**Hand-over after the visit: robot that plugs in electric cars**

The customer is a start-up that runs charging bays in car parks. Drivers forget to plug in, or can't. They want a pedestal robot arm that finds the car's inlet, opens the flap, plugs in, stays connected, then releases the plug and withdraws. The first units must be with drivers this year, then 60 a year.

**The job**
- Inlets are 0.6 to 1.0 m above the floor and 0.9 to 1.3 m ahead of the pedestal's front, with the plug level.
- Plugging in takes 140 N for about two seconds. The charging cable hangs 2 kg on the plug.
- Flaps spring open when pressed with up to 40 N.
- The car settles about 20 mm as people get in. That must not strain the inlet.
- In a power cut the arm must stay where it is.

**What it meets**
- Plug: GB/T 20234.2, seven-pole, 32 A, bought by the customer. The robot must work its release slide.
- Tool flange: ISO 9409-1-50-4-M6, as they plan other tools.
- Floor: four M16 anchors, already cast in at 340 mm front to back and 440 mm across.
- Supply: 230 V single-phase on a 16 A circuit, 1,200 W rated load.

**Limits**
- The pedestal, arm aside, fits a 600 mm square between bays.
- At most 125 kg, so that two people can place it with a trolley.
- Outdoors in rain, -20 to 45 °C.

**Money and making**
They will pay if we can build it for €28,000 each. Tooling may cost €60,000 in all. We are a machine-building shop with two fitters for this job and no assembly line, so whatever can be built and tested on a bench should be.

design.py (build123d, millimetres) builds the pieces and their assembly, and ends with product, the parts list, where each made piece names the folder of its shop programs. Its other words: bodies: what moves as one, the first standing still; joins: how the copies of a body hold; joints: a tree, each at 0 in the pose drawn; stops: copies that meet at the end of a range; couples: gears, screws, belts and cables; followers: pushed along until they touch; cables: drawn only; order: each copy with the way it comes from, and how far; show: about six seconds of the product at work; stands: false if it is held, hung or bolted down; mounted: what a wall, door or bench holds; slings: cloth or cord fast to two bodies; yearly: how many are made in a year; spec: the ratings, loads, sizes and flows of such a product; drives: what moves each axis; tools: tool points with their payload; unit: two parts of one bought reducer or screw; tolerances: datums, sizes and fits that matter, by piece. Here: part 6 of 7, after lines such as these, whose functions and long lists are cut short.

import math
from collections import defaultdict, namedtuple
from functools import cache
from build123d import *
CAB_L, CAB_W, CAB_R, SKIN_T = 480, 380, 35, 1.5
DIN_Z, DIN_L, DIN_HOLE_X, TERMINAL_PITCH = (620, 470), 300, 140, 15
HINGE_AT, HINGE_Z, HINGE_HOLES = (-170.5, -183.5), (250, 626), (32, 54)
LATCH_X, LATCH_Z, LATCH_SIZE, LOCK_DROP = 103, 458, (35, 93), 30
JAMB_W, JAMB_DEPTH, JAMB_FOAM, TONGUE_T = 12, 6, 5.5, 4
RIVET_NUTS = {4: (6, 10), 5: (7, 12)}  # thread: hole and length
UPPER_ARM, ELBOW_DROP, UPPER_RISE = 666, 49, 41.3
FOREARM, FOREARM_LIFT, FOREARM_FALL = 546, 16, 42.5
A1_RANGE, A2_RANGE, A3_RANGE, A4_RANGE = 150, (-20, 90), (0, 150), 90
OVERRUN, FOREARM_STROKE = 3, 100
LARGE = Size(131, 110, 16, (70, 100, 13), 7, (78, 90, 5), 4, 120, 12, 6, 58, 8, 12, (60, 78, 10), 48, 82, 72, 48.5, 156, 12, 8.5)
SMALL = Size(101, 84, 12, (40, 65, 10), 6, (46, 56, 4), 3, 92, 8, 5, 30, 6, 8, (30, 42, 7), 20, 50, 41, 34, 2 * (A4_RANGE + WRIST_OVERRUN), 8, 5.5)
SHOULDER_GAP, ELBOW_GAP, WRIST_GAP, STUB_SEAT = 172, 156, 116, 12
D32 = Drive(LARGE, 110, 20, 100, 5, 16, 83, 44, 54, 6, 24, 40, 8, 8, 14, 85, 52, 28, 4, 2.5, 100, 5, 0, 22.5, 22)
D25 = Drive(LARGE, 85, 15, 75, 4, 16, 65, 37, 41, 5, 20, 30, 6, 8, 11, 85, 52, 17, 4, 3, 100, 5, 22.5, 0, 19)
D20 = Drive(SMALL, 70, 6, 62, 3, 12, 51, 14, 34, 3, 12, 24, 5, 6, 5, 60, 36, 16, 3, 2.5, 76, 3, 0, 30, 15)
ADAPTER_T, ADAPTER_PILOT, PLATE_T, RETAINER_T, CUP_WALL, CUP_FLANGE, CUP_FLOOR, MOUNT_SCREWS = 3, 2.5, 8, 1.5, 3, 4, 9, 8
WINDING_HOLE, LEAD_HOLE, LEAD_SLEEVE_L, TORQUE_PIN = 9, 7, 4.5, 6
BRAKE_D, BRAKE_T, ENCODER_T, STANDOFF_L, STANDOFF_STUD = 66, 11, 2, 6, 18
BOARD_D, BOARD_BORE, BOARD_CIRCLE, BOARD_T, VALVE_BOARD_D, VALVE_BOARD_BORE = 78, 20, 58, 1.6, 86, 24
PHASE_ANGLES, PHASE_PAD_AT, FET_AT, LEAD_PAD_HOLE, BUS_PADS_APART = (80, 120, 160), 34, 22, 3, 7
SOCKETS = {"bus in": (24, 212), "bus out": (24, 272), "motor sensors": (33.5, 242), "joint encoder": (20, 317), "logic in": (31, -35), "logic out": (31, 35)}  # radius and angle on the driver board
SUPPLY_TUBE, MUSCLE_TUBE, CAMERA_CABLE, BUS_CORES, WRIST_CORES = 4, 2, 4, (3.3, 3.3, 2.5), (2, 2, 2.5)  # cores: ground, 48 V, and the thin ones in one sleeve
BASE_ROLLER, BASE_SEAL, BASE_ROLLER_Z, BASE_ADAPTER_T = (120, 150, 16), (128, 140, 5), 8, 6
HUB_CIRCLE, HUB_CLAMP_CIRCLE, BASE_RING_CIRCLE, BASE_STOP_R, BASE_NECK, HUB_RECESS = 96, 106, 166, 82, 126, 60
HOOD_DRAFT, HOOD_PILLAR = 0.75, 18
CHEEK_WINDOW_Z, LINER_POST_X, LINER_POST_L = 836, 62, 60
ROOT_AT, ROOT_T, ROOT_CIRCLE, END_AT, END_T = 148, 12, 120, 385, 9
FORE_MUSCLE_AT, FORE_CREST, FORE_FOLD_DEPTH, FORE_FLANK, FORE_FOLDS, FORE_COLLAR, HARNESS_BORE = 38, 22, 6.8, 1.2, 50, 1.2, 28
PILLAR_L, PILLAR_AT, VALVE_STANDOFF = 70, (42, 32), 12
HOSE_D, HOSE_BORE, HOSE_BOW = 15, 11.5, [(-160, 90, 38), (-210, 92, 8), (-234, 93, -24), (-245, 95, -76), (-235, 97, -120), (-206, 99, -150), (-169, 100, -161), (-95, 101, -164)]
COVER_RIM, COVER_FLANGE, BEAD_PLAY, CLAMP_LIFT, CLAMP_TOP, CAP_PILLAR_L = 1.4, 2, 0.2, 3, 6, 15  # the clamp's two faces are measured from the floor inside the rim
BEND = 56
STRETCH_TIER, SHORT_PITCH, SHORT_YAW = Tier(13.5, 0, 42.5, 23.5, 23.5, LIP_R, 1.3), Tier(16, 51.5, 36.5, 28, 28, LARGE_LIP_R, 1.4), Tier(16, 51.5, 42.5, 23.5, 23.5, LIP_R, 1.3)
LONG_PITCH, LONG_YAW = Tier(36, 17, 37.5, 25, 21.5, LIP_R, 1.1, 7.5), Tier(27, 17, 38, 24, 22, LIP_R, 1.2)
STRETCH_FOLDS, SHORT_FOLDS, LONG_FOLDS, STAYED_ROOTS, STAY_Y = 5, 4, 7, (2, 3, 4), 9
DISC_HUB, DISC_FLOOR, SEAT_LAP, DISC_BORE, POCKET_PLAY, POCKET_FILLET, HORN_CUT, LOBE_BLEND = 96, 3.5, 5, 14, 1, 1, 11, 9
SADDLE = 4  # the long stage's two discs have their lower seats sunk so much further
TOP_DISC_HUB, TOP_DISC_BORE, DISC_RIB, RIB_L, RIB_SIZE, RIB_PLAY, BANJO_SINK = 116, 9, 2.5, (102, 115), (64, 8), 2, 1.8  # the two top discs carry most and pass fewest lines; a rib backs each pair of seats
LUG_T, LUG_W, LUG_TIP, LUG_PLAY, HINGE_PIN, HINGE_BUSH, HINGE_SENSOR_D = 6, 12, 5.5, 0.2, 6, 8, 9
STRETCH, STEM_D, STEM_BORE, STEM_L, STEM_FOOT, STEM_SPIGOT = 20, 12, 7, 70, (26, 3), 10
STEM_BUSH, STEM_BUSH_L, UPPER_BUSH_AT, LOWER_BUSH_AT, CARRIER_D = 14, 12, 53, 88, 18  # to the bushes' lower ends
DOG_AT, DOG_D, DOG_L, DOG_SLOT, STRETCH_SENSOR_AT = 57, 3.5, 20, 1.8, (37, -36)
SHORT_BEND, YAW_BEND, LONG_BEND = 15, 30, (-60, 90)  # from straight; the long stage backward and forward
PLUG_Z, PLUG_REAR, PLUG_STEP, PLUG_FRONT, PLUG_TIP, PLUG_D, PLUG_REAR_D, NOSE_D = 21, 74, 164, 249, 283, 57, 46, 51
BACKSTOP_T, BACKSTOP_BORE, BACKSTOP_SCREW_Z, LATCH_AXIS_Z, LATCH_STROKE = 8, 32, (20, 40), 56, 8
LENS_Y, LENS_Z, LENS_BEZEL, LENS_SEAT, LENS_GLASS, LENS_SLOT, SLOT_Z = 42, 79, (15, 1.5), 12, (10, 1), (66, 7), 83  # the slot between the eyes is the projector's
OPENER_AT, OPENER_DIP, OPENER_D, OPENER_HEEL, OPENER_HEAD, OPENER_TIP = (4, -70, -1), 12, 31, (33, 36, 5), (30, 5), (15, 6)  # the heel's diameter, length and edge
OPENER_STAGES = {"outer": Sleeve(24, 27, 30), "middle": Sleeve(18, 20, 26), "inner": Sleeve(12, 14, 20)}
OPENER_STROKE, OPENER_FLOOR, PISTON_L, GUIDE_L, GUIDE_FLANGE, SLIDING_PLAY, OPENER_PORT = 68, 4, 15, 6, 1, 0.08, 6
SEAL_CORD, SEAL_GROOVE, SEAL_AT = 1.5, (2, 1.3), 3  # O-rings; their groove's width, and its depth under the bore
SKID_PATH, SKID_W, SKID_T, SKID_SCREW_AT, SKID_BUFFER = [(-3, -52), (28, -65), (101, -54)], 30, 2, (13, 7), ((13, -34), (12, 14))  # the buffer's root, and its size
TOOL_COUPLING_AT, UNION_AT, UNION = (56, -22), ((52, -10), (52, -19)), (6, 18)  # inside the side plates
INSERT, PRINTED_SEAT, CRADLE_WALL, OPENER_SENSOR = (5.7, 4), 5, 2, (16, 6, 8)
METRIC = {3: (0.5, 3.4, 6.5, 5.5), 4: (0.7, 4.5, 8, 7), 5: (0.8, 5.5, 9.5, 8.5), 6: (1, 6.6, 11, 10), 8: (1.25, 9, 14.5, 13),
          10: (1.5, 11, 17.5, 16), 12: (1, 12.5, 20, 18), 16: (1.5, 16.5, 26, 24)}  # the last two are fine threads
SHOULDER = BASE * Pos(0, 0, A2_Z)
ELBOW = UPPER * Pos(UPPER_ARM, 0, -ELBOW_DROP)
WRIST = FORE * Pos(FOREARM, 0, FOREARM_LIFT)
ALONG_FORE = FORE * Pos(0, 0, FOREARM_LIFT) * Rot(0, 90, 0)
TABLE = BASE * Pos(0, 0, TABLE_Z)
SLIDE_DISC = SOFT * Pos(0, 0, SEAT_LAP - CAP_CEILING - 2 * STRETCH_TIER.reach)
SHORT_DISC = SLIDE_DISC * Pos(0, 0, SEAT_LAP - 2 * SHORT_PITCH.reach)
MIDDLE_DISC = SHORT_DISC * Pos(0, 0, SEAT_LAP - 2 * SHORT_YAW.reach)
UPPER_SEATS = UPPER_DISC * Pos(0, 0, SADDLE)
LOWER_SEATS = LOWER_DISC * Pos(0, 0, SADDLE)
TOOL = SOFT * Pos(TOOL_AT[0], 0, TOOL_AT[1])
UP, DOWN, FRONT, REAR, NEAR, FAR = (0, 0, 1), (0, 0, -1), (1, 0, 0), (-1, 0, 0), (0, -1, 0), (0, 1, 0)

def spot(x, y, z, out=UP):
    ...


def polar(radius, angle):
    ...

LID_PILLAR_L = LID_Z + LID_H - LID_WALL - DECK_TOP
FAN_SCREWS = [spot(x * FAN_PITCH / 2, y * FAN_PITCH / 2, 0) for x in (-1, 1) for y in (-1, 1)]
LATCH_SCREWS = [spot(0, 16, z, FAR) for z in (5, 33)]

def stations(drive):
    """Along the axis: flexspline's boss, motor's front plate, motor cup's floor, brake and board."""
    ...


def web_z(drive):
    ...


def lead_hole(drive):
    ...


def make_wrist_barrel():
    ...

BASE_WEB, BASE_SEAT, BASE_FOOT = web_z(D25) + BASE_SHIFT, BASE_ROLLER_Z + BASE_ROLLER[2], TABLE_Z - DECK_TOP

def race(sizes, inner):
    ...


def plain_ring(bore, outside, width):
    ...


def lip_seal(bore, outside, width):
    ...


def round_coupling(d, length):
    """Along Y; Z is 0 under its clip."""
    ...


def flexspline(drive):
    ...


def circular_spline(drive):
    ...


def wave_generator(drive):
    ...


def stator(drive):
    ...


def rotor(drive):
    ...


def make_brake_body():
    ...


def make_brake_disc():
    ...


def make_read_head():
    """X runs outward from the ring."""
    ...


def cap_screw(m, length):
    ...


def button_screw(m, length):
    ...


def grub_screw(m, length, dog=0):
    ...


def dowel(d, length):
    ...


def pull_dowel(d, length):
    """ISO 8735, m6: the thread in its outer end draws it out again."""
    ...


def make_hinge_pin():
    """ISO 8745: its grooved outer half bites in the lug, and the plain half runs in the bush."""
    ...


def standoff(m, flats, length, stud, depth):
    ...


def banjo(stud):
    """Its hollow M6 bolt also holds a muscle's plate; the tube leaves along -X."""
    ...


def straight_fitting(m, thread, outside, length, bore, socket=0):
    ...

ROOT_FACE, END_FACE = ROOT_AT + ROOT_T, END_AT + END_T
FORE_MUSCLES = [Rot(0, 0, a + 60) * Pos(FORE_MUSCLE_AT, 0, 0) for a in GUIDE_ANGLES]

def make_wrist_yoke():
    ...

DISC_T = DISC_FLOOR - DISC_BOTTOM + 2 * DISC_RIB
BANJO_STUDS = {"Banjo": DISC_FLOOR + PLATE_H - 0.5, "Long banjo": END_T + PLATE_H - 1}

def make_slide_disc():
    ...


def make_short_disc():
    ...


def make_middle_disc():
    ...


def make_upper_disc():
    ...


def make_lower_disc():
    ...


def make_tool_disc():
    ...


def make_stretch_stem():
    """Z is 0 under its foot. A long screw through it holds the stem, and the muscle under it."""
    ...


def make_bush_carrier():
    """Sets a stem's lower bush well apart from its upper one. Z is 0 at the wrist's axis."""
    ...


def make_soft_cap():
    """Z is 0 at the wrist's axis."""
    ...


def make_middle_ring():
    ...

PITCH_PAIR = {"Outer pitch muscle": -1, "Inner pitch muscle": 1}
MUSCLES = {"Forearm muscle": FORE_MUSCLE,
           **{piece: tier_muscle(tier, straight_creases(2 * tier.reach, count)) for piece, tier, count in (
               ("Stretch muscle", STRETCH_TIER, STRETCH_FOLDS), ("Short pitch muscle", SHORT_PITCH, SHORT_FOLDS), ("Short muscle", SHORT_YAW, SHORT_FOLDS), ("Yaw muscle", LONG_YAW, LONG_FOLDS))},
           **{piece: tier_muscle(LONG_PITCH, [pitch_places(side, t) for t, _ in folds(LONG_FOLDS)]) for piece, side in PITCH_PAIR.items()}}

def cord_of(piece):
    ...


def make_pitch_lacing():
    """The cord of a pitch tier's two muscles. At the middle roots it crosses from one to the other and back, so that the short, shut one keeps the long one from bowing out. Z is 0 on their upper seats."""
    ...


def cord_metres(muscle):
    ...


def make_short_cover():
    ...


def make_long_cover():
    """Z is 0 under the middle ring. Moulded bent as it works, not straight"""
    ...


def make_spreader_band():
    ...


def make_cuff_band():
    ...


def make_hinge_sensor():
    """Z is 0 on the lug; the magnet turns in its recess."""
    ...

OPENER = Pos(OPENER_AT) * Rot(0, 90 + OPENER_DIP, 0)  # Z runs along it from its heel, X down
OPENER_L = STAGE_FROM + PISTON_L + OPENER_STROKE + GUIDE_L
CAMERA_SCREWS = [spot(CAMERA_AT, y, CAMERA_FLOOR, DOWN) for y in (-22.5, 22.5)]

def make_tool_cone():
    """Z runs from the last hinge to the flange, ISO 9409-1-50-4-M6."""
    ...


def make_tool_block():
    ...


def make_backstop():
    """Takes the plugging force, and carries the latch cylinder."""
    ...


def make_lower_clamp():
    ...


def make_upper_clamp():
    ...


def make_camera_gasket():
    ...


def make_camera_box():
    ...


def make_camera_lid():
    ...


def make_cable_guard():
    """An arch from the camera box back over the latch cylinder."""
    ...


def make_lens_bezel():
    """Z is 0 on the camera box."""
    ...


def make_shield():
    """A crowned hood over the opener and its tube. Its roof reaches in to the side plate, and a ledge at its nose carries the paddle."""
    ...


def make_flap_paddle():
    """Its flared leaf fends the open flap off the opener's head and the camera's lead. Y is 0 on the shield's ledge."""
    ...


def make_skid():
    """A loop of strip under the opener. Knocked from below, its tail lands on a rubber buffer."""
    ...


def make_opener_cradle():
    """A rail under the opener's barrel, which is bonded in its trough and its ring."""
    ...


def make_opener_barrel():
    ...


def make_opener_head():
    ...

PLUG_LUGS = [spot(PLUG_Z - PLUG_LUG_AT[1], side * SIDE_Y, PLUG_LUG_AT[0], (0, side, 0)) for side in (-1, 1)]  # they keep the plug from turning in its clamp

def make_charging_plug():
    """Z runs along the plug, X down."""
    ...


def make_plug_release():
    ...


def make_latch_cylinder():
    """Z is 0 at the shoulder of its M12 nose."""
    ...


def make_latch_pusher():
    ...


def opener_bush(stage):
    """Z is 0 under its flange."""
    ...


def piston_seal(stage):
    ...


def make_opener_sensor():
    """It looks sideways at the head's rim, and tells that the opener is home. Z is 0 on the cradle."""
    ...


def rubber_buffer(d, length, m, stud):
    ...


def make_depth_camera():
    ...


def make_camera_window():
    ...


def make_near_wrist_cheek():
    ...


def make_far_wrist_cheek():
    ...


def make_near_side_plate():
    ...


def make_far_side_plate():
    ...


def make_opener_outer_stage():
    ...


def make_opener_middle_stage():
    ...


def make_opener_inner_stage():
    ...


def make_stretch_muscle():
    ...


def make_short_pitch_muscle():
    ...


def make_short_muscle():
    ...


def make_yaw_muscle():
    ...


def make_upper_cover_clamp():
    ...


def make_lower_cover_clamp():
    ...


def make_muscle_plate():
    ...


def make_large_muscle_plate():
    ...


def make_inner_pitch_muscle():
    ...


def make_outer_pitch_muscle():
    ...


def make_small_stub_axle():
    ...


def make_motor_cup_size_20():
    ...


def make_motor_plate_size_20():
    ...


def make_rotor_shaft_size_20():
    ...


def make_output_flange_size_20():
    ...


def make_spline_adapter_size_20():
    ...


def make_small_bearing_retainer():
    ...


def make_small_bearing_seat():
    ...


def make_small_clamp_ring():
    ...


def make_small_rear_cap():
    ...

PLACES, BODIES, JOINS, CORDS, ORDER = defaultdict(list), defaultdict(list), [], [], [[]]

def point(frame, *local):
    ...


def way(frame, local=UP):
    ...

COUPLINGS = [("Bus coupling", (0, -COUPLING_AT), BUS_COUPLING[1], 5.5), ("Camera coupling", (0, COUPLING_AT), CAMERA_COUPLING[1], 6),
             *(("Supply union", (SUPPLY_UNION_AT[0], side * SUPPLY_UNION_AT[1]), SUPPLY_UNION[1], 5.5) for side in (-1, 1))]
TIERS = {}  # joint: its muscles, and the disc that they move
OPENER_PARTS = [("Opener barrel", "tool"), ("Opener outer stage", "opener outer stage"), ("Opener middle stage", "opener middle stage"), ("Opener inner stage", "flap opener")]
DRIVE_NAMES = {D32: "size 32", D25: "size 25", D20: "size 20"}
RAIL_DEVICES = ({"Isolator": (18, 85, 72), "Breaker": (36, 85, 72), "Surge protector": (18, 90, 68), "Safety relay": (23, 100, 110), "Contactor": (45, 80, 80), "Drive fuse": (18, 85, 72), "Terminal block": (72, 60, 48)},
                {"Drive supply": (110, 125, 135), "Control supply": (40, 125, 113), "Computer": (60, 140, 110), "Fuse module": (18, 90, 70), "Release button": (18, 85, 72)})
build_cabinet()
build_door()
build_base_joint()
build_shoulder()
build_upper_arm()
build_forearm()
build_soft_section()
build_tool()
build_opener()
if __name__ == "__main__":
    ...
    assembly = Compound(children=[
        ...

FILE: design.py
        *[at * straight_fitting(5, 4, 9, 10, 3) for at in PLACES["Exhaust valve"]],  # Exhaust valve
        *[at * straight_fitting(3, 3, 4.5, 6, 1) for at in PLACES["Tube barb"]],  # Tube barb
        *[at * make_wrist_yoke() for at in PLACES["Wrist yoke"]],  # Wrist yoke
        *[at * straight_fitting(8, 8, 12, 8, 4) for at in PLACES["Breather vent"]],  # Breather vent
        *[at * make_near_wrist_cheek() for at in PLACES["Near wrist cheek"]],  # Near wrist cheek
        *[at * make_far_wrist_cheek() for at in PLACES["Far wrist cheek"]],  # Far wrist cheek
        *[at * make_wrist_barrel() for at in PLACES["Wrist barrel"]],  # Wrist barrel
        *[at * make_motor_cup_size_20() for at in PLACES["Motor cup size 20"]],  # Motor cup size 20
        *[at * stator(D20) for at in PLACES["Stator size 20"]],  # Stator size 20
        *[at * make_rotor_shaft_size_20() for at in PLACES["Rotor shaft size 20"]],  # Rotor shaft size 20
        *[at * rotor(D20) for at in PLACES["Rotor size 20"]],  # Rotor size 20
        *[at * make_small_bearing_retainer() for at in PLACES["Small bearing retainer"]],  # Small bearing retainer
        *[at * make_motor_plate_size_20() for at in PLACES["Motor plate size 20"]],  # Motor plate size 20
        *[at * wave_generator(D20) for at in PLACES["A4 wave generator"]],  # A4 wave generator
        *[at * circular_spline(D20) for at in PLACES["A4 circular spline"]],  # A4 circular spline
        *[at * make_brake_disc() for at in PLACES["A4 brake disc"]],  # A4 brake disc
        *[at * make_brake_body() for at in PLACES["A4 brake body"]],  # A4 brake body
        *[at * make_output_flange_size_20() for at in PLACES["Output flange size 20"]],  # Output flange size 20
        *[at * race(SMALL.roller, True) for at in PLACES["Small crossed roller inner ring"]],  # Small crossed roller inner ring
        *[at * race(SMALL.roller, False) for at in PLACES["Small crossed roller outer ring"]],  # Small crossed roller outer ring
        *[at * make_spline_adapter_size_20() for at in PLACES["Spline adapter size 20"]],  # Spline adapter size 20
        *[at * flexspline(D20) for at in PLACES["A4 flexspline"]],  # A4 flexspline
        *[at * make_small_bearing_seat() for at in PLACES["Small bearing seat"]],  # Small bearing seat
        *[at * make_small_clamp_ring() for at in PLACES["Small clamp ring"]],  # Small clamp ring
        *[at * lip_seal(*SMALL.seal) for at in PLACES["Small seal"]],  # Small seal
        *[at * make_small_rear_cap() for at in PLACES["Small rear cap"]],  # Small rear cap
        *[at * race(SMALL.far, True) for at in PLACES["Small far bearing inner ring"]],  # Small far bearing inner ring
        *[at * race(SMALL.far, False) for at in PLACES["Small far bearing outer ring"]],  # Small far bearing outer ring
        *[at * make_read_head() for at in PLACES["Small encoder head"]],  # Small encoder head
        *[at * pull_dowel(8, 32) for at in PLACES["Pull dowel 8x32"]],  # Pull dowel 8x32
        *[at * make_small_stub_axle() for at in PLACES["Small stub axle"]],  # Small stub axle
        *[at * plain_ring(SMALL.far[0] - 4.95, SMALL.far[0] - 1, 4) for at in PLACES["Small encoder ring"]],  # Small encoder ring
        *[at * plain_ring(17, SMALL.stub_bore - 0.04, 23) for at in PLACES["Axle sleeve"]],  # Axle sleeve
        *[at * plain_ring(STEM_D, STEM_BUSH, STEM_BUSH_L) for at in PLACES["Stem bush"]],  # Stem bush
        *[at * make_soft_cap() for at in PLACES["Soft cap"]],  # Soft cap
        *[at * make_bush_carrier() for at in PLACES["Bush carrier"]],  # Bush carrier
        *[at * make_middle_disc() for at in PLACES["Middle disc"]],  # Middle disc
        *[at * plain_ring(HOSE_BORE, DISC_BORE - 0.04, DISC_T) for at in PLACES["Spine grommet"]],  # Spine grommet
        *[at * plain_ring(HOSE_BORE, DISC_BORE - 0.04, DISC_T + SADDLE) for at in PLACES["Long spine grommet"]],  # Long spine grommet
        *[at * plain_ring(TOP_DISC_BORE - 2, TOP_DISC_BORE - 0.04, DISC_T) for at in PLACES["Small spine grommet"]],  # Small spine grommet
        *[at * plain_ring(HINGE_PIN + 0.04, HINGE_BUSH, LUG_T) for at in PLACES["Hinge bush"]],  # Hinge bush
        *[at * make_hinge_sensor() for at in PLACES["Hinge sensor"]],  # Hinge sensor
        *[at * make_short_muscle() for at in PLACES["Short muscle"]],  # Short muscle
        *[at * cord_of("Short muscle") for at in PLACES["Short muscle cord"]],  # Short muscle cord
        *[at * make_short_pitch_muscle() for at in PLACES["Short pitch muscle"]],  # Short pitch muscle
        *[at * cord_of("Short pitch muscle") for at in PLACES["Short pitch muscle cord"]],  # Short pitch muscle cord
        *[at * make_stretch_muscle() for at in PLACES["Stretch muscle"]],  # Stretch muscle
        *[at * cord_of("Stretch muscle") for at in PLACES["Stretch muscle cord"]],  # Stretch muscle cord
        *[at * make_muscle_plate() for at in PLACES["Muscle plate"]],  # Muscle plate
        *[at * make_large_muscle_plate() for at in PLACES["Large muscle plate"]],  # Large muscle plate
        *[at * banjo(BANJO_STUDS["Banjo"]) for at in PLACES["Banjo"]],  # Banjo
        *[at * make_short_disc() for at in PLACES["Short disc"]],  # Short disc
        *[at * make_hinge_pin() for at in PLACES["Hinge pin"]],  # Hinge pin
        *[at * plain_ring(0, 5, 1.5) for at in PLACES["Hinge magnet"]],  # Hinge magnet
        *[at * make_slide_disc() for at in PLACES["Slide disc"]],  # Slide disc
        *[at * make_stretch_stem() for at in PLACES["Stretch stem"]],  # Stretch stem
        *[at * make_short_cover() for at in PLACES["Short cover"]],  # Short cover
        *[at * standoff(3, 5.5, CAP_PILLAR_L, 4, 7) for at in PLACES["Cap pillar"]],  # Cap pillar
        *[at * make_upper_cover_clamp() for at in PLACES["Upper cover clamp"]],  # Upper cover clamp
        *[at * make_lower_cover_clamp() for at in PLACES["Lower cover clamp"]],  # Lower cover clamp
        *[at * grub_screw(5, DOG_L, 3) for at in PLACES["Dog screw"]],  # Dog screw
        *[at * make_middle_ring() for at in PLACES["Middle ring"]],  # Middle ring
        *[at * make_outer_pitch_muscle() for at in PLACES["Outer pitch muscle"]],  # Outer pitch muscle
        *[at * make_inner_pitch_muscle() for at in PLACES["Inner pitch muscle"]],  # Inner pitch muscle
        *[at * make_pitch_lacing() for at in PLACES["Pitch lacing"]],  # Pitch lacing
        *[at * make_upper_disc() for at in PLACES["Upper disc"]],  # Upper disc
        *[at * make_yaw_muscle() for at in PLACES["Yaw muscle"]],  # Yaw muscle
        *[at * cord_of("Yaw muscle") for at in PLACES["Yaw muscle cord"]],  # Yaw muscle cord
        *[at * make_lower_disc() for at in PLACES["Lower disc"]],  # Lower disc
        *[at * make_tool_disc() for at in PLACES["Tool disc"]],  # Tool disc
        *[at * make_long_cover() for at in PLACES["Long cover"]],  # Long cover
        *[at * make_cuff_band() for at in PLACES["Cuff band"]],  # Cuff band
        *[at * make_spreader_band() for at in PLACES["Spreader band"]],  # Spreader band
        *[at * make_tool_cone() for at in PLACES["Tool cone"]],  # Tool cone
        *[at * make_tool_block() for at in PLACES["Tool block"]],  # Tool block
        *[at * make_backstop() for at in PLACES["Backstop"]],  # Backstop
        *[at * make_latch_cylinder() for at in PLACES["Latch cylinder"]],  # Latch cylinder
        *[at * make_latch_pusher() for at in PLACES["Latch pusher"]],  # Latch pusher
        *[at * make_lower_clamp() for at in PLACES["Lower clamp"]],  # Lower clamp
        *[at * make_near_side_plate() for at in PLACES["Near side plate"]],  # Near side plate
        *[at * make_far_side_plate() for at in PLACES["Far side plate"]],  # Far side plate
        *[at * round_coupling(*UNION) for at in PLACES["Tube union"]],  # Tube union
        *[at * make_charging_plug() for at in PLACES["Charging plug"]],  # Charging plug
        *[at * make_plug_release() for at in PLACES["Plug release"]],  # Plug release
        *[at * make_upper_clamp() for at in PLACES["Upper clamp"]],  # Upper clamp
        *[at * make_camera_box() for at in PLACES["Camera box"]],  # Camera box
        *[at * make_camera_gasket() for at in PLACES["Camera gasket"]],  # Camera gasket
        *[at * plain_ring(CAMERA_CABLE, LEAD_HOLE - 0.04, LEAD_SLEEVE_L) for at in PLACES["Lead sleeve"]],  # Lead sleeve
        *[at * make_camera_window() for at in PLACES["Camera window"]],  # Camera window
        *[at * make_lens_bezel() for at in PLACES["Lens bezel"]],  # Lens bezel
        *[at * plain_ring(0, *LENS_GLASS) for at in PLACES["Lens glass"]],  # Lens glass
        *[at * make_depth_camera() for at in PLACES["Depth camera"]],  # Depth camera
        *[at * make_camera_lid() for at in PLACES["Camera lid"]],  # Camera lid
        *[at * make_cable_guard() for at in PLACES["Cable guard"]],  # Cable guard
        *[at * make_opener_cradle() for at in PLACES["Opener cradle"]],  # Opener cradle
        *[at * plain_ring(3, INSERT[1], INSERT[0]) for at in PLACES["Insert M3"]],  # Insert M3
        *[at * make_opener_barrel() for at in PLACES["Opener barrel"]],  # Opener barrel
        *[at * make_opener_outer_stage() for at in PLACES["Opener outer stage"]],  # Opener outer stage
        *[at * piston_seal("outer") for at in PLACES["Opener outer seal"]],  # Opener outer seal
        *[at * opener_bush("outer") for at in PLACES["Opener outer bush"]],  # Opener outer bush
        *[at * make_opener_middle_stage() for at in PLACES["Opener middle stage"]],  # Opener middle stage
        *[at * piston_seal("middle") for at in PLACES["Opener middle seal"]],  # Opener middle seal
        *[at * opener_bush("middle") for at in PLACES["Opener middle bush"]],  # Opener middle bush
        *[at * make_opener_inner_stage() for at in PLACES["Opener inner stage"]],  # Opener inner stage
        *[at * piston_seal("inner") for at in PLACES["Opener inner seal"]],  # Opener inner seal
        *[at * opener_bush("inner") for at in PLACES["Opener inner bush"]],  # Opener inner bush
        *[at * make_opener_sensor() for at in PLACES["Opener sensor"]],  # Opener sensor
        *[at * rubber_buffer(*OPENER_TIP, 5, 12) for at in PLACES["Opener tip"]],  # Opener tip
        *[at * rubber_buffer(*SKID_BUFFER[1], 3, 6) for at in PLACES["Skid buffer"]],  # Skid buffer
        *[at * make_opener_head() for at in PLACES["Opener head"]],  # Opener head
        *[at * make_skid() for at in PLACES["Skid"]],  # Skid
        *[at * make_shield() for at in PLACES["Shield"]],  # Shield
        *[at * make_flap_paddle() for at in PLACES["Flap paddle"]],  # Flap paddle
        *[at * cap_screw(4, 16) for at in PLACES["Screw M4x16"]],  # Screw M4x16
        *[at * cap_screw(6, 10) for at in PLACES["Screw M6x10"]],  # Screw M6x10
        *[at * cap_screw(4, 10) for at in PLACES["Screw M4x10"]],  # Screw M4x10
        *[at * cap_screw(4, 12) for at in PLACES["Screw M4x12"]],  # Screw M4x12
        *[at * cap_screw(5, 16) for at in PLACES["Screw M5x16"]],  # Screw M5x16
        *[at * cap_screw(5, 12) for at in PLACES["Screw M5x12"]],  # Screw M5x12
        *[at * cap_screw(4, 8) for at in PLACES["Screw M4x8"]],  # Screw M4x8
        *[at * button_screw(3, 8) for at in PLACES["Button screw M3x8"]],  # Button screw M3x8
        *[at * button_screw(4, 8) for at in PLACES["Button screw M4x8"]],  # Button screw M4x8
        *[at * cap_screw(4, 25) for at in PLACES["Screw M4x25"]],  # Screw M4x25
        *[at * cap_screw(5, 25) for at in PLACES["Screw M5x25"]],  # Screw M5x25
        *[at * cap_screw(3, 6) for at in PLACES["Screw M3x6"]],  # Screw M3x6
        *[at * cap_screw(3, 8) for at in PLACES["Screw M3x8"]],  # Screw M3x8
        *[at * cap_screw(6, 20) for at in PLACES["Screw M6x20"]],  # Screw M6x20
        *[at * cap_screw(8, 20) for at in PLACES["Screw M8x20"]],  # Screw M8x20
        *[at * button_screw(5, 12) for at in PLACES["Button screw M5x12"]],  # Button screw M5x12
        *[at * dowel(6, 24) for at in PLACES["Dowel 6x24"]],  # Dowel 6x24
        *[at * dowel(5, 10) for at in PLACES["Dowel 5x10"]],  # Dowel 5x10
        *[at * cap_screw(8, 25) for at in PLACES["Screw M8x25"]],  # Screw M8x25
        *[at * button_screw(4, 20) for at in PLACES["Button screw M4x20"]],  # Button screw M4x20
        *[at * cap_screw(5, 45) for at in PLACES["Screw M5x45"]],  # Screw M5x45
        *[at * cap_screw(4, 20) for at in PLACES["Screw M4x20"]],  # Screw M4x20
        *[at * cap_screw(6, 30) for at in PLACES["Screw M6x30"]],  # Screw M6x30
        *[at * cap_screw(6, 25) for at in PLACES["Screw M6x25"]],  # Screw M6x25
        *[at * cap_screw(8, 16) for at in PLACES["Screw M8x16"]],  # Screw M8x16
        *[at * cap_screw(3, 10) for at in PLACES["Screw M3x10"]],  # Screw M3x10
        *[at * dowel(4, 20) for at in PLACES["Dowel 4x20"]],  # Dowel 4x20
        *[at * cap_screw(5, 20) for at in PLACES["Screw M5x20"]],  # Screw M5x20
        *[at * cap_screw(3, 12) for at in PLACES["Screw M3x12"]],  # Screw M3x12
        *[at * cap_screw(3, 20) for at in PLACES["Screw M3x20"]],  # Screw M3x20
        *[at * cap_screw(3, 16) for at in PLACES["Screw M3x16"]],  # Screw M3x16
        *[at * dowel(6, 20) for at in PLACES["Dowel 6x20"]],  # Dowel 6x20
        *[at * cap_screw(6, 16) for at in PLACES["Screw M6x16"]],  # Screw M6x16
        *[at * cap_screw(6, 80) for at in PLACES["Screw M6x80"]],  # Screw M6x80
        *[at * button_screw(4, 10) for at in PLACES["Button screw M4x10"]],  # Button screw M4x10
        *[at * button_screw(6, 10) for at in PLACES["Button screw M6x10"]],  # Button screw M6x10
        *[at * cap_screw(3, 30) for at in PLACES["Screw M3x30"]],  # Screw M3x30
    ])

WHITE, CHARCOAL, GUNMETAL, BLACK = "#dfe2e5 paint", "#323436 paint", "#54585a paint", "#1b1c1d paint"
ALU, HARD_ALU, CAST, STEEL, SHEET, BRIGHT = "aluminium 6061-T6", "aluminium 7075-T6", "aluminium A356", "mild steel S235", "galvanised steel DX51D", "aluminium"


def made(material, finish, *names):
    return {name: {"folder": name.lower().replace(" ", "_"), "material": material, "finish": finish} for name in names}


def bought(name, grams, finish="steel", material="steel C45", threads=()):
    return {"bought": name, "grams": grams, "finish": finish, "material": material, **({"threads": list(threads)} if threads else {})}


def thread(m, at, depth, male=False, pitch=None):
    return {"male": male, "d": m, "pitch": pitch or METRIC[m][0], "from": point(at, 0, 0, 0), "to": point(at, 0, 0, -depth)}


def pillar(m, length, stud, depth, grams, finish="steel", material="stainless steel 303"):
    return bought(f"hexagon pillar M{m} x {length:g}, male and female", grams, finish, material, [thread(m, Pos(), stud, True), thread(m, Pos(0, 0, length), depth)])


def aramid(metres):
    return bought(f"braided aramid cord 0.6 mm with polyurethane coat, 450 N, {metres:.1f} m", round(0.35 * metres, 1), "yellow plastic", "aramid cord")


def unit(name, *parts):
    """The parts of one bought unit: piece, grams, finish and material."""
    return {piece: bought(name, *rest) for piece, *rest in parts}


def rings(kind, name, grams):
    return unit(name, (f"{kind} inner ring", round(0.33 * grams), "steel", "bearing steel 100Cr6"), (f"{kind} outer ring", round(0.67 * grams), "steel", "bearing steel 100Cr6"))


def sized(*names):
    return [f"{name} {size}" for name in names for size in DRIVE_NAMES.values()]


def both(*names):
    return [f"{kind} {name}" for name in names for kind in ("Large", "Small")]


# Axis: component set, size, ratio, its grams, brake torque in N m
GEARS = {"A1": ("CSG-25-100-2A", 25, 100, 420, 1.5), "A2": ("CSG-32-160-2A", 32, 160, 890, 2.4), "A3": ("CSG-25-120-2A", 25, 120, 420, 1.5), "A4": ("CSD-20-160-2A", 20, 160, 130, 0.6)}
STANDARDS = {"Screw": "ISO4762", "Button screw": "ISO7380", "Dowel": "ISO2338"}

# Dowels, and screws that clamp only metal, go in with medium thread lock; the gallery plug and what screws into a muscle's plate, with thread sealant; the standards' names don't say so
PIECES = {
    **made(STEEL, CHARCOAL, "Base plate", "Plinth half", "Plinth top"),
    **made(STEEL, WHITE, "Post", "Hinge post", "Cross rail", "Deck", "Strike"),
    **made("steel DC01", WHITE, "Front skin", "Rear skin", "Sill", "Door"),
    **made(SHEET, "zinc steel", "Mounting plate", "Pump tray"),
    **made(CAST, CHARCOAL, "Lid"),
    **made("PC", "black plastic", "Sensor window"),
    **made("PC", "#dfe2e5 plastic", "Reader disc"),
    **made(CAST, WHITE, "Shoulder barrel"),
    **made(CAST, GUNMETAL, "Elbow barrel", "Wrist barrel"),
    **made(ALU, "#26282a paint", "Large bearing seat", "Large clamp ring", "Large rear cap"),
    **made(ALU, GUNMETAL, "Small bearing seat", "Small clamp ring", "Small rear cap", "Forearm cone", "End plate", "Wrist yoke", "Near wrist cheek", "Far wrist cheek", "Tool cone"),
    **made(ALU, "#6d7173 paint", "Soft cap", "Middle ring"),
    **made(ALU, BRIGHT, *sized("Motor cup", "Motor plate"), *both("stub axle"), "Base housing", "Base clamp ring", "Cable tube", "Turntable", "Near shoulder cheek", "Far shoulder cheek",
           "Elbow yoke", "Near elbow cheek", "Far elbow cheek", "Root plate", "Guide sleeve", "Muscle core", "Inner core", "Manifold", "Heat bridge"),
    **made(HARD_ALU, BRIGHT, *sized("Output flange", "Spline adapter"), "Base hub", "Base adapter", "Slide disc", "Short disc", "Middle disc", "Upper disc", "Lower disc", "Tool disc",
           "Muscle plate", "Large muscle plate", "Forearm muscle plate", "Bush carrier"),
    **made("steel DC01", "blackened steel", *both("bearing retainer")),
    **made("steel C45", "steel", *sized("Rotor shaft")),
    **made(STEEL, "zinc steel", "Root cover clamp", "End cover clamp"),
    **made("aluminium 5052-H32", BRIGHT, "Upper cover clamp", "Lower cover clamp"),
    **made("hardened shaft steel", "steel", "Guide rod"),  # sold hollow, with a hard skin, and ground to h6
    **made("stainless steel 420", "stainless steel", "Stretch stem"),
    **made(ALU, WHITE, "Arm tube", "Arm collar", "Elbow collar"),
    **made("ASA", "#dfe2e5 plastic", "Shoulder cover"),
    **made("PA12", WHITE, "Shoulder cap", "Near elbow shell", "Far elbow shell", "Elbow liner"),
    **made("PA12", GUNMETAL, "Near wrist shell", "Far wrist shell"),
    **made("PA12", "#85898c paint", "Cap bezel"),
    **made("PA12", BLACK, "Pocket liner", "Base cover"),
    **made("PA12", "white plastic", "Lead anchor"),
    **made("rubber EPDM", "black rubber", "Trim band", "Forearm cover", "Short cover", "Long cover"),
    **made("rubber PU", "#c9772e rubber", "Forearm muscle", "Stretch muscle", "Short pitch muscle", "Short muscle", "Yaw muscle", "Inner pitch muscle", "Outer pitch muscle"),  # polyurethane, 95 Shore A
    **made(ALU, "#3b3d3e paint", "Tool block", "Backstop", "Lower clamp", "Upper clamp", "Camera box"),
    **made("aluminium 5052-H32", "#3b3d3e paint", "Near side plate", "Far side plate", "Camera lid", "Flap paddle", "Skid"),
    **made(ALU, GUNMETAL, "Opener barrel"),
    **made(STEEL, GUNMETAL, "Opener head"),  # the inductive sensor's target
    **made(HARD_ALU, BRIGHT, *(f"Opener {stage} stage" for stage in OPENER_STAGES)),
    **made(ALU, BRIGHT, "Lens bezel"),
    **made("PA12", "#3b3d3e paint", "Cable guard", "Shield", "Opener cradle"),
    **made("acrylic", "black plastic", "Camera window"),  # a grade that passes infrared
    **made("FR4", "green", "Driver board", "Valve board"),

    **{name: {"bought": f"{STANDARDS[name.rpartition(' ')[0]]} {name.rpartition(' ')[2]}"} for name in PLACES if name.rpartition(" ")[0] in STANDARDS},
    "Nut M3": {"bought": "ISO4032 M3"},
    "Gallery plug": {"bought": "ISO4026 M5x5"},
    "Dog screw": bought("dog-point set screw ISO 4028 M5x20", 2.4, threads=[thread(5, Pos(), DOG_L - 3, True)]),
    **{f"Pull dowel {d}x{length}": bought(f"dowel pin with internal thread ISO 8735, {d} x {length}", round(d * d * length / 175)) for d, length in ((6, 30), (8, 32), (12, 36), (12, 40))},
    "Hinge pin": bought("half-length grooved pin ISO 8745, 6 x 12", 2.6),
    **{f"Rivet nut M{m}": bought(f"knurled blind rivet nut M{m} with flush head", m / 3, "zinc steel", STEEL, [thread(m, Pos(0, 0, -m), length - m)]) for m, (_, length) in RIVET_NUTS.items()},
    "Sealing washer": {"bought": "NYLON M5"},
    "Flush stud": bought("self-clinching flush stud M3 x 8", 0.45, threads=[thread(3, Pos(0, 0, 8), 6, True)]),
    "Board standoff": pillar(3, STANDOFF_L, STANDOFF_STUD, 5, 2),
    "Valve board standoff": pillar(3, VALVE_STANDOFF, 6, 6, 2),
    "Lid pillar": pillar(5, LID_PILLAR_L, 8, 12, 15),
    "Hood pillar": pillar(4, HOOD_PILLAR, 8, 9, 6),
    "Liner pillar": pillar(4, LINER_POST_L, 8, 10, 18),
    "Insert M3": bought("heat-set brass insert M3 x 5.7", 0.3, "brass", "brass C360", [thread(3, Pos(0, 0, INSERT[0]), INSERT[0])]),
    "Fork pillar": pillar(6, PILLAR_L, END_T, 13, 17, "aluminium", "aluminium 7075-T6"),
    "Stop washer": bought("thick washer DIN 7349 M8", 9),
    "Stop ring": bought("small washer ISO 7092 size 16, 17 x 28 x 2.5", 7.6),
    **{f"Stop pin M{s.stop}": bought(f"hardened set screw M{s.stop} x {METRIC[s.stop][0]} with long dog point", grams, threads=[thread(s.stop, Pos(), s.stop + 2, True)]) for s, grams in ((SMALL, 5), (LARGE, 16))},
    "Wave spring": bought("bearing preload wave spring 37 x 33, 2.5 high when free, 60 N at 1", 1, material="spring steel"),
    **rings("Shaft bearing", "sealed ball bearing 6805-2RS, 25 x 37 x 7", 22),
    "Shaft plug": bought("cup plug DIN 443, 19 mm", 3, "zinc steel", STEEL),
    "Tube seal": bought("V-ring seal for an 18 mm shaft", 1, "black rubber", "rubber NBR"),
    "Gap pad": bought("thermal gap pad 2 mm, 3 W/mK, cut to shape", 2, "grey rubber", "silicone"),
    "Arm bulkhead": bought("slit closed-cell foam plug 69 x 12", 5, "black rubber", "foam EPDM"),
    "Bus coupling": bought("keyed in-line plug and socket, 2 x 30 A and 6 signal contacts, in a self-adhesive clip", 8, "yellow plastic", "PA6 V0"),
    "Camera coupling": bought("M8 Ethernet in-line plug and socket, in a self-adhesive clip", 9, "black plastic", "PA6"),
    "Tube union": bought("push-in union for 2 mm tube, in a self-adhesive clip", 2, "light grey plastic", "PBT-GF30"),
    "Supply union": bought("push-in union for 4 mm tube, -1 to 10 bar, in a self-adhesive clip", 4, "light grey plastic", "PBT-GF30"),
    "Cable tie": bought("cable tie 2.5 x 100", 0.2, "black plastic", "PA6") | {"flexible": True},
    "Distance sensor": bought("optical distance sensor 6 mm, 5 to 350 mm, 5 V", 2, "black plastic", "PC"),
    **unit("absolute Hall angle sensor 9 mm, 5 V, with its magnet", ("Hinge sensor", 1, "black plastic", "PA6"), ("Hinge magnet", 0.3)),
    **{f"{piece} cord": aramid(cord_metres(muscle)) for piece, muscle in MUSCLES.items() if piece not in PITCH_PAIR},
    "Pitch lacing": aramid(sum(cord_metres(MUSCLES[piece]) + len(STAYED_ROOTS) * LONG_PITCH.lever / 1000 for piece in PITCH_PAIR)),
    "Clinch standoff": {"bought": f"STANDOFF M3x{CLAMP_TOP:g}"},
    "Clinch spacer": bought("self-clinching through-hole standoff 3.2 x 6", 0.3, "zinc steel"),
    "Cap pillar": pillar(3, CAP_PILLAR_L, 4, 7, 1, "aluminium", ALU),
    "Cuff band": bought("low-profile band clamp 146 x 5, for bellows", 9, GUNMETAL, "stainless steel 304") | {"flexible": True},
    "Spreader band": bought("expanding spring band 3.5 x 0.4 with lapped ends, 170 across when free", 5, "stainless steel", "stainless spring steel 301") | {"flexible": True},
    **rings("Base crossed roller", "crossed roller bearing RB12016, 120 x 150 x 16", 720),
    **rings("Large crossed roller", "crossed roller bearing RB7013, 70 x 100 x 13", 350),
    **rings("Small crossed roller", "crossed roller bearing RB4010, 40 x 65 x 10", 140),
    **rings("Large far bearing", "sealed ball bearing 6812-2RS, 60 x 78 x 10", 105),
    **rings("Small far bearing", "sealed ball bearing 6806-2RS, 30 x 42 x 7", 25),
    "Base seal": bought("rotary lip seal 128 x 140 x 5", 12, "black rubber", "rubber NBR"),
    "Large seal": bought("rotary lip seal 78 x 90 x 5", 8, "black rubber", "rubber NBR"),
    "Small seal": bought("rotary lip seal 46 x 56 x 4", 4, "black rubber", "rubber NBR"),
    "Ball bushing": bought("linear ball bushing LM16UU, 16 x 28 x 37", 69, material="bearing steel 100Cr6"),
    "Stem bush": bought("PTFE-lined bronze bush 12 x 14 x 12", 4, "bronze", "phosphor bronze"),
    "Hinge bush": bought("PTFE-lined bronze bush 6 x 8 x 6", 1, "bronze", "phosphor bronze"),
    **unit("frameless servo motor 85 x 28, 48 V 800 W, 2.6 N m", ("Stator size 32", 555, "copper"), ("Rotor size 32", 237)),
    **unit("frameless servo motor 85 x 17, 48 V 450 W, 1.6 N m", ("Stator size 25", 375, "copper"), ("Rotor size 25", 147)),
    **unit("frameless servo motor 60 x 16, 48 V 150 W, 0.6 N m", ("Stator size 20", 170, "copper"), ("Rotor size 20", 45)),
    **unit("hollow-shaft optical incremental encoder, 24 mm bore, 5 V", ("Motor encoder body", 18, "black plastic", "PC"), ("Motor encoder disc", 7, "aluminium", ALU)),
    "Supply elbow": bought("push-in elbow M5 with gasket, for 4 mm tube", 4, "nickel", "brass C360", [thread(5, Pos(), 3, True)]),
    **{piece: bought(f"push-in banjo with hollow bolt M6 x {stud:g} and sealing washers, for 2 mm tube", 6, "nickel", "brass C360", [thread(6, Pos(), stud, True)]) for piece, stud in BANJO_STUDS.items()},
    "Exhaust valve": bought("check valve M5 with silencer, opens at 0.03 bar", 4, "nickel", "brass C360", [thread(5, Pos(), 4, True)]),
    "Tube barb": bought("barbed nipple M3 with gasket, for 2 mm tube", 1, "nickel", "brass C360", [thread(3, Pos(), 3, True)]),
    "Hose fitting": bought("swivel elbow gland M16 x 1.5 for 15 mm hose, with seal and a rubber insert that grips the lines", 14, "black plastic", "PA6", [thread(16, Pos(), 8, True)]),
    "Drain plug": bought("push-in labyrinth drain plug 8 mm", 0.5, "black plastic", "PA6"),
    "Breather vent": bought("sintered vent M8, 200 l/min", 4, "black plastic", "PA6", [thread(8, Pos(), 8, True)]),
    **{piece: bought(f"{job} bank of 12 normally closed 2/2 solenoid valves, tight both ways, -1 to 8 bar, 24 V 0.5 W each, with manual overrides, gasket and 6 pressure sensors", 110, "#2f4f7a plastic", "PBT-GF30")
       for piece, job in (("Valve bank", "supply"), ("Vent bank", "return"))},
    **unit("charging plug, GB/T 20234.2 seven-pole, 250 V 32 A, with release slider", ("Charging plug", 620, "#2e3030 plastic", "PA6-GF30 V0", [thread(3, s, 7) for s in PLUG_LUGS]), ("Plug release", 4, "black plastic", "PA6-GF30 V0")),
    **unit("single-acting air cylinder with reed sensor, 12 mm bore, 8 mm stroke", ("Latch cylinder", 20, "black paint", ALU, [thread(12, Pos(0, 0, BACKSTOP_T), BACKSTOP_T, True)]), ("Latch pusher", 6)),
    **{f"Opener {stage} bush": bought(f"flanged PTFE-lined bronze bush {shank} x {piston} x {GUIDE_L + GUIDE_FLANGE}", round(shank / 4), "bronze", "phosphor bronze") for stage, (shank, piston, _) in OPENER_STAGES.items()},
    **{f"Opener {stage} seal": bought(f"O-ring {piston - 2 * SEAL_CORD:g} x {SEAL_CORD:g}, NBR 70, greased", 0.1, "black rubber", "rubber NBR") for stage, (_, piston, _) in OPENER_STAGES.items()},
    "Opener sensor": bought("inductive proximity sensor 16 x 8 x 6, side-sensing to 2.5 mm, 24 V", 3, "black plastic", "PBT-GF30"),
    "Opener tip": bought("rubber buffer 15 x 6 with stud M5 x 12", 5, "black rubber", "rubber EPDM", [thread(5, Pos(), 12, True)]),
    "Skid buffer": bought("rubber buffer 12 x 14 with stud M3 x 6", 3, "black rubber", "rubber EPDM", [thread(3, Pos(), 6, True)]),
    "Lens glass": bought("infrared filter glass 10 x 1", 0.2, "black plastic", "glass"),
    "Depth camera": bought("stereo depth camera with ultrasonic sensor, Ethernet, 24 V 4 W", 90, "#8a8d8f paint", ALU, [thread(3, s, 4) for s in CAMERA_SCREWS]),
    **unit("concealed door hinge, 95 degrees, with stop", ("Hinge bracket", 16, "zinc steel", STEEL), ("Hinge leaf", 14, "zinc steel", STEEL)),
    **unit("flush quarter-turn cam lock with pull recess and detent", ("Latch housing", 120, "black paint", "zinc", [thread(4, s, 9) for s in LATCH_SCREWS]),
           ("Lock barrel", 18, "black paint", "zinc", [thread(4, spot(0, 15.8 + TONGUE_T, 0, FAR), 10)])),
    "Latch bracket": bought("clamping bracket for a flush cam lock", 40, "zinc steel", STEEL),
    "Lock tongue": bought("hardened, cranked cam lock tongue 73 x 4 mm with ramp and 6 mm square", 38, "zinc steel"),
    **{piece: bought(f"self-adhesive closed-cell foam strip {size}, cut to length", grams, "black rubber", "foam EPDM") for piece, size, grams in (
        ("Rim seal", "7 x 3", 6), ("Neck seal", "5 x 4.5", 2), ("Door edge seal", "8 x 3", 1), ("Jamb seal", "8 x 5.5", 3), ("Cheek seal", "5 x 3", 1), ("Hinge seal", "15 x 4.5", 5))},
    **{piece: bought(f"self-adhesive closed-cell foam sheet 1.5 mm, cut to {size}", 0.6, "black rubber", "foam EPDM") for piece, size in (
        ("Neck gasket", "a ring of 141"), ("Yoke gasket", "144 x 5"), ("Cheek gasket", "a bow 139 x 119"), ("Camera gasket", "a frame 102 x 51"))},
    "Lead grip": bought("split cable entry grommet 12 x 6, for three cores", 0.7, "black rubber", "rubber EPDM"),
    "Lead sleeve": bought("cable grommet sleeve 4 x 7", 0.2, "black rubber", "rubber EPDM"),
    "Winding sleeve": bought("cable grommet sleeve 7.4 x 9", 0.2, "black rubber", "rubber EPDM"),
    "Axle sleeve": bought("cable grommet sleeve 17 x 20", 2, "black rubber", "rubber EPDM"),
    "Spine grommet": bought("cable grommet sleeve 11.5 x 14", 1, "black rubber", "rubber EPDM"),
    "Long spine grommet": bought("cable grommet sleeve 11.5 x 14, 21 long", 1.2, "black rubber", "rubber EPDM"),
    "Small spine grommet": bought("cable grommet sleeve 7 x 9", 0.5, "black rubber", "rubber EPDM"),
    "DIN rail": bought("top-hat rail EN 60715, 35 x 7.5", 105, "zinc steel", SHEET),
    "Isolator": bought("two-pole isolating switch 230 V 25 A", 160, "light grey plastic", "PC V0"),
    "Breaker": bought("residual-current circuit breaker with overcurrent fuse function, 230 V 16 A 30 mA", 210, "light grey plastic", "PC V0"),
    "Surge protector": bought("surge protector type 2, 230 V", 220, "light grey plastic", "PC V0"),

    "Safety relay": bought("two-channel safety relay 24 V 3 W, three safe contacts and a signal contact", 190, "yellow plastic", "PC V0"),
    "Contactor": bought("three-pole safety contactor 48 V 32 A with mirror contact, coil 24 V 4 W", 420, "dark grey plastic", "PC V0"),
    "Drive fuse": bought("fuse holder with 25 A gG fuse, 10 x 38, for 48 V", 70, "light grey plastic", "PC V0"),
    "Release button": bought("hold-to-run push button for the rail, two normally open contacts and one normally closed, 24 V 6 A", 60, "light grey plastic", "PC V0"),
    "Brake chopper": bought("brake chopper with resistor, for 48 V, clamps at 52 V, 50 W steady and 800 W peak", 330, "aluminium", ALU),
    "Dump valve": bought("normally closed 3/2 solenoid valve G1/8 with silencer, -1 to 10 bar, 24 V 3 W", 140, "dark grey plastic", "aluminium A380"),
    "Terminal block": bought("terminal block, twelve ways 32 A, with earth terminal", 130, "#5577aa plastic", "PA6 V0"),
    "Drive supply": bought("power supply 230 V to 48 V 20 A, 960 W, 150% for 4 s, with enable input and soft start", 2400, "aluminium", ALU),
    "Control supply": bought("power supply 230 V to 24 V 10 A, 240 W", 750, "aluminium", ALU),
    "Fuse module": bought("electronic fuse module 24 V, four ways: 6 A, 3 A, 2 A and 1 A", 110, "light grey plastic", "PC V0"),
    "Computer": bought("fanless industrial computer with CAN, Ethernet and relay outputs, 24 V 40 W", 1100, "dark grey paint", ALU),
    "Compressor": bought("rocking-piston compressor on rubber mounts, 24 V 70 W, 9 bar, with pressure switch, check valve and relief valve", 2400, "grey paint", "aluminium A380"),
    "Vacuum pump": bought("rocking-piston vacuum pump on rubber mounts, 24 V 50 W, with vacuum switch and check valve", 2400, "grey paint", "aluminium A380"),
    "Reservoir": bought("air reservoir 1.5 l, -1 to 10 bar, with float drain", 750, "aluminium", ALU),
    "Filter regulator": bought("filter regulator with membrane dryer and gauge, set to 7 bar", 260, "light grey plastic", "aluminium A380"),
    "Heater": bought("cabinet heater 230 V 50 W with thermostat and thermal fuse", 200, "aluminium", ALU),
    "Fan": bought("fan 92 mm, 24 V 3 W", 110, "black plastic", "PBT-GF30", [thread(4, s, 25) for s in FAN_SCREWS]),
    "Air filter": bought("inlet filter cassette 92 mm", 45, "dark grey plastic", "ASA", [thread(4, s, 12) for s in FAN_SCREWS]),
    "Louvre": bought("rain louvre for 92 mm fans", 30, "#dfe2e5 plastic", "ASA"),
    "Stop button": bought("emergency stop button 22 mm, two normally closed contacts", 50, "red plastic", "PC V0", [thread(22, Pos(), 12, True, 1)]),
    "Button nut": bought("lock nut M22 x 1", 2, "black plastic", "PA6", [thread(22, Pos(0, 0, 5), 5, pitch=1)]),
    "Gland nut": bought("lock nut M16 x 1.5", 3, "nickel", "brass C360", [thread(16, Pos(0, 0, 3), 3)]),
    "Earth stud": bought("welded earth stud M5 with ring lug and nuts", 5, "zinc steel", STEEL),
    "Tray grommet": bought("cable grommet 30 mm", 6, "black rubber", "rubber EPDM"),
    "Presence sensor": bought("radar presence sensor 24 V 1 W", 35, "black plastic", "ABS"),
    "Card reader": bought("RFID card reader 24 V 1 W", 45, "black plastic", "ABS"),
}
for kind, size, grams in (("Base", 29, 12), ("Large", 59, 11), ("Small", 29, 5)):
    PIECES |= unit(f"magnetic absolute ring encoder {size} mm, 5 V, for the {kind.lower()} joint", (f"{kind} encoder ring", grams, "steel", "stainless steel 430"), (f"{kind} encoder head", 4, "green plastic", "PC"))
for axis, (code, size, ratio, grams, torque) in GEARS.items():
    PIECES |= unit(f"strain wave reducer, component set {code}, size {size}, {ratio}:1",
                   (f"{axis} circular spline", round(0.5 * grams)), (f"{axis} flexspline", round(0.2 * grams)), (f"{axis} wave generator", round(0.3 * grams)))
    PIECES |= unit(f"spring-applied holding brake 24 V 6 W, {torque} N m", (f"{axis} brake body", 190, "blackened steel"), (f"{axis} brake disc", 22, "blackened steel"))


def hinge(name, on, moves, at, axis, low, high, **more):
    return {"name": name, "type": "hinge", "on": on, "moves": moves, "at": point(at, 0, 0, 0), "axis": way(at, axis), "range": [round(low, 2), round(high, 2)], **more}


def slide(*args, **more):
    return {**hinge(*args, **more), "type": "slide"}


def pivot(disc, tier):
    return disc * Pos(0, 0, -tier.reach)


def bends(joint):
    return {"flexes": TIERS[joint][0][0]}


SHOULDER_POSE, ELBOW_POSE, WRIST_POSE = 90 - UPPER_RISE, UPPER_RISE + FOREARM_FALL, 90 - FOREARM_FALL
PITCH_RANGE = [(end - BEND) / 2 for end in LONG_BEND]
# Rated torque is at most the motor's, times the ratio, times 0.7, and at most the gear's limit for average torque (281 N m at the shoulder, 140 at the elbow, 34 at the wrist).
# Pushing the plug home takes 53 N m at the wrist for two seconds, which is within that gear's 64 for repeated peaks.
# Axis: joint, fixed body, moving body, the body that carries the motor, place, direction, range, rated and peak torque, speed
AXES = {"A1": ("base", "cabinet", "turret", "cabinet", TABLE, UP, (-A1_RANGE, A1_RANGE), 100, 200, 45),
        "A2": ("shoulder", "turret", "upper arm", "upper arm", SHOULDER, FAR, [a - SHOULDER_POSE for a in A2_RANGE], 280, 400, 40),
        "A3": ("elbow", "upper arm", "forearm", "forearm", ELBOW, FAR, [a - ELBOW_POSE for a in A3_RANGE], 130, 200, 50),
        "A4": ("wrist", "wrist fork", "soft cap", "soft cap", WRIST, FAR, (-A4_RANGE - WRIST_POSE, A4_RANGE - WRIST_POSE), 34, 64, 60)}
RIGID = {axis: hinge(name, on, moves, at, direction, *limits) for axis, (name, on, moves, _, at, direction, limits, *_) in AXES.items()}

JOINTS = [
    RIGID["A1"], RIGID["A2"], RIGID["A3"],
    slide("forearm extension", "forearm", "wrist fork", ALONG_FORE * FORE_MUSCLES[0] * Pos(FORE_CREST - FORE_FOLD_DEPTH, 0, (ROOT_FACE + END_AT) / 2), UP, 0, FOREARM_STROKE),
    RIGID["A4"],
    slide("soft stretch", "soft cap", "slide disc", SLIDE_DISC * Pos(0, STRETCH_TIER.crest - STRETCH_TIER.depth - STRETCH_TIER.lever, STRETCH_TIER.reach - SEAT_LAP), DOWN, 0, STRETCH),
    hinge("short pitch", "slide disc", "short disc", pivot(SLIDE_DISC, SHORT_PITCH), NEAR, -SHORT_BEND, SHORT_BEND, **bends("short pitch")),
    hinge("short yaw", "short disc", "middle ring", pivot(SHORT_DISC, SHORT_YAW), FRONT, -SHORT_BEND, SHORT_BEND, **bends("short yaw")),
    hinge("upper pitch", "middle ring", "upper disc", pivot(MIDDLE_DISC, LONG_PITCH), NEAR, *PITCH_RANGE, **bends("upper pitch")),
    hinge("long yaw", "upper disc", "lower disc", pivot(UPPER_SEATS, LONG_YAW), FRONT, -YAW_BEND, YAW_BEND, **bends("long yaw")),
    hinge("lower pitch", "lower disc", "tool", pivot(LOWER_SEATS, LONG_PITCH), NEAR, *PITCH_RANGE, **bends("lower pitch")),
    slide("latch pusher", "tool", "latch pusher", TOOL * Pos(PLUG_REAR, 0, LATCH_AXIS_Z), FRONT, 0, LATCH_STROKE),
    slide("plug release", "tool", "plug release", TOOL * Pos(PLUG_REAR + 14, 0, PLUG_Z + PLUG_REAR_D / 2), FRONT, 0, LATCH_STROKE),
    *(slide(moves, on, moves, TOOL * OPENER * Pos(0, 0, OPENER_L), UP, 0, OPENER_STROKE) for (_, on), (_, moves) in zip(OPENER_PARTS, OPENER_PARTS[1:])),
    hinge("door", "cabinet", "door", Pos(*HINGE_AT, HINGE_Z[0]), DOWN, 0, 95, holds_by="hand", after={"door lock": 90}),
    hinge("door lock", "door", "lock", Pos(LATCH_X, -CAB_W / 2, LATCH_Z - LOCK_DROP), FAR, 0, 90, holds_by=["Lock barrel-1", "Latch housing-1"]),
    *({"name": f"{row[0]} rotor", "type": "hinge", "on": row[3], "moves": f"{axis} rotor", "at": RIGID[axis]["at"], "axis": RIGID[axis]["axis"]} for axis, row in AXES.items()),
]


def motor_parts(axis):
    return [name for body in (AXES[axis][3], f"{axis} rotor") for name in BODIES[body] if name.startswith(("Stator size", "Rotor size"))]


# At 7 bar a corded muscle of the tiers pushes with 770 to 840 N as moulded, one of the short pitch with 1,190 N, and against vacuum a pair gives 35 and 48 N m.
# Fully open they keep 540 to 600 N and 940 N; there the other one's folds lie shut, and are the buffer. The crests swell by 0.5 at the most, and a cord carries 75 N.
# The forearm's three push with 2,000 N drawn back and 1,770 N at full stroke, of which their cover takes up to 550; the stretch's two push with 1,630 and 1,000 N.
# The slides' figures are for pushing; vacuum, the folds and the covers draw them back with 190 N at the least
# The opener's smallest piston pushes with 108 N, and vacuum draws it back with 12 N against about 5 N of its seal and weight. Run out, its tip stands 26 ahead of the plug's nose.
TIER_RATINGS = {"soft stretch": (300, 900, 50), "short pitch": (40, 48, 30)}
DRIVES = [
    *({"joint": row[0], "by": motor_parts(axis), "rated": row[7], "peak": row[8], "speed": row[9], "brake": True} for axis, row in AXES.items()),
    {"joint": "forearm extension", "by": ["Forearm muscle-1", "End plate-1"], "rated": 300, "peak": 900, "speed": 50},
    *({"joint": joint, "by": [muscles[0], below[0]], **dict(zip(("rated", "peak", "speed"), TIER_RATINGS.get(joint, (30, 35, 30))))} for joint, (muscles, below) in reversed(TIERS.items())),
    {"joint": "latch pusher", "by": ["Latch cylinder-1", "Latch pusher-1"], "rated": 25, "peak": 30, "speed": 50},
    *({"joint": moves, "by": [f"{outer}-1", f"{inner}-1"], "rated": 50, "peak": 60, "speed": 100} for (outer, _), (inner, moves) in zip(OPENER_PARTS, OPENER_PARTS[1:])),
]

SLINGS = [*([f"Forearm muscle-{k}", "forearm", "wrist fork"] for k in (1, 2, 3)), ["Forearm cover-1", "forearm", "wrist fork"], ["Short cover-1", "soft cap", "middle ring"], ["Long cover-1", "middle ring", "tool"],
          *([muscle, j["on"], j["moves"]] for j in JOINTS if j["name"] in TIERS for muscle in TIERS[j["name"]][0] if muscle != j.get("flexes")), *CORDS]


def pilots():
    """The faces that centre gear and motor, each pair H6/h6 on one size: piece, then height, diameter and grade."""
    yield "Base housing", [(BASE_WEB - 5, LARGE.bore, "H6"), (BASE_SEAT - 5, BASE_ROLLER[1], "H6")]
    yield "Base hub", [(BASE_SEAT - 1.2, HUB_RECESS, "H6")]
    yield "Base adapter", [(BASE_SEAT - 1.2, HUB_RECESS, "h6"), (BASE_SEAT + BASE_ADAPTER_T + 1.2, D25.boss_bore, "h6")]
    for kind, size in (("Large", LARGE), ("Small", SMALL)):
        yield f"{kind} bearing seat", [(size.ring + 2, size.bore, "h6"), (size.ring, size.roller[1], "H6")]
    for joint, (drive, name) in zip(("Shoulder", "Elbow", "Wrist"), DRIVE_NAMES.items()):
        (top, plate, *_), bore = stations(drive), drive.size.bore
        yield f"{joint} barrel", [(web_z(drive) - 5, bore, "H6")]
        yield f"Motor cup {name}", [(web_z(drive) - 2, bore, "h6")]
        yield f"Motor plate {name}", [(plate + 4, bore, "h6")] + [(plate - 1, drive.spline, "H6")] * (drive is not D32)
        yield f"Output flange {name}", [(top - ADAPTER_T - 1.2, drive.pilot, "H6")]
        yield f"Spline adapter {name}", [(top - ADAPTER_T - 1.2, drive.pilot, "h6"), (top + 1.2, drive.boss_bore, "h6")]



def run(body, frame, *points, shift=(0, 0, 0)):
    return [(body, (frame * Pos(p) * Pos(shift)).position) for p in points]


def cable(d, finish, *runs):
    stops = [stop for part in runs for stop in part]
    chords = [(b - a) * (b - a).length ** 0.5 for (_, a), (_, b) in zip(stops, stops[1:])]
    ways = [chords[0], *(a + b for a, b in zip(chords, chords[1:])), chords[-1]]
    return {"d": d, "finish": finish, "through": [[body, [round(v, 1) for v in at], [round(v, 3) for v in to.normalized()]] for (body, at), to in zip(stops, ways)]}


def in_cabinet(*points):
    return run("cabinet", Location(), *points)


def terminal(piece, number, level, lane=5):
    """From a terminal on the rail, above (1) or below (-1), out to the wiring lane. The second contactor's are numbered on from the first's."""
    width, height, depth = (RAIL_DEVICES[0] | RAIL_DEVICES[1])[piece]
    copy, number = divmod(number, width // TERMINAL_PITCH)
    mouth = PLACES[piece][copy] * Pos(width * (number + 0.5) / (width // TERMINAL_PITCH), 18 - depth, level * (height / 2 - 9))
    x, y, z = mouth.position
    return in_cabinet((x, y + 4, z), (x, min(y - 10, lane + 22), z))


def coil_terminals(contactor):
    """Down to the plug for a contactor's coil and mirror contact, on top of its front."""
    width, height, depth = RAIL_DEVICES[0]["Contactor"]
    return run("cabinet", contactor * Pos(width / 3, 8 - depth, height / 2 - 18), (-8, -12, 30), (0, 0, 16), (0, 0, 0))


def link(d, finish, start, end, lane=5):
    a, b = terminal(*start, lane), terminal(*end, lane)
    middle = (a[1][1] + b[1][1]) / 2
    return cable(d, finish, a, in_cabinet((middle.X, lane, middle.Z)), b[::-1])


def board_frame(axis):
    return PLACES["Driver board"][list(JOINT_DRIVES).index(axis)]


def socket(body, board, radius, angle, height=5):
    x, y = polar(radius, angle)
    return run(body, board, (x, y, BOARD_T), (x, y, BOARD_T + height))


def joint_leads(axis, body):
    """Motor, brake and both encoders to the joint's driver board."""
    drive, board = JOINT_DRIVES[axis], board_frame(axis)
    _, _, floor, brake, top = stations(drive)
    cup, rim = drive.stator / 2 + CUP_WALL, BOARD_D / 2

    def over_rim(radius, angle, height):
        return run(body, board, (*polar(rim + 1.5, angle), -3), (*polar(rim + 1.5, angle), height + 1), (*polar(radius + 2.5, angle), height + 4), (*polar(radius, angle), height))

    def winding(k, angle):
        d, z = WINDING_LEADS[drive], lead_hole(drive).position.Z - top
        outside, (across, along) = max(cup, rim) + d / 2 + 0.5, polar(0.58 * d, 120 * k)
        hole = run(body, board, (0, cup - 6.5, z - 1), (0, cup, z), shift=(across, 0, along))
        turns = [(*polar(outside, 90 + (angle - 90) * share), floor + 4 - top + (brake + 4 - floor) * share) for share in (0.1, 0.4, 0.7, 1)]
        return cable(d, "orange rubber", hole, run(body, board, *turns), over_rim(PHASE_PAD_AT, angle, BOARD_T))

    def sensor(finish, z, side):
        radius, angle = SOCKETS["motor sensors"]
        angle += 5 * side
        return cable(2, finish, run(body, board, (*polar(BRAKE_D / 2, angle), z), (*polar(rim, angle), z + 1)), over_rim(radius, angle, BOARD_T + 2))

    head = PLACES["Base encoder head" if axis == "A1" else f"{'Large' if drive.size is LARGE else 'Small'} encoder head"][axis == "A3"]
    return [*(winding(k, angle) for k, angle in enumerate(PHASE_ANGLES)), sensor("red rubber", brake + 4 - top, -1), sensor("grey rubber", -STANDOFF_L - 1, 1),
            cable(2, "grey rubber", run(body, head, (7, 7, -2.5), (7, 11, -3)), run(body, board, (*polar(25, 240), BOARD_T + 6), (*polar(24, 280), BOARD_T + 6)), socket(body, board, *SOCKETS["joint encoder"], 6)[::-1])]


Line = namedtuple("Line", "to_shoulder into_shoulder in_shoulder to_elbow into_elbow in_elbow to_valves")


def coupling_ends(k, body, axle):
    """A line's way into its coupling on a stub axle, and out of it into the axle's bore."""
    _, (x, y), length, height = COUPLINGS[k]
    z, half = STUB_SEAT + 3 + height, length / 2
    onward = [[(-22, -24, z + 2.5), (-22, -6, z - 4)], [(-28, 25, z + 2), (-26, 10, z + 2), (-12, 4, z - 5), (-6, 0, 2)]][k] if k < 2 else [(10, y, z - 6), (2, 0.8 * y, 2)]
    return run(body, axle, (x + half + 12, y, z + 2.5 * (k < 2)), (x + half, y, z)), run(body, axle, (x - half, y, z), *onward)
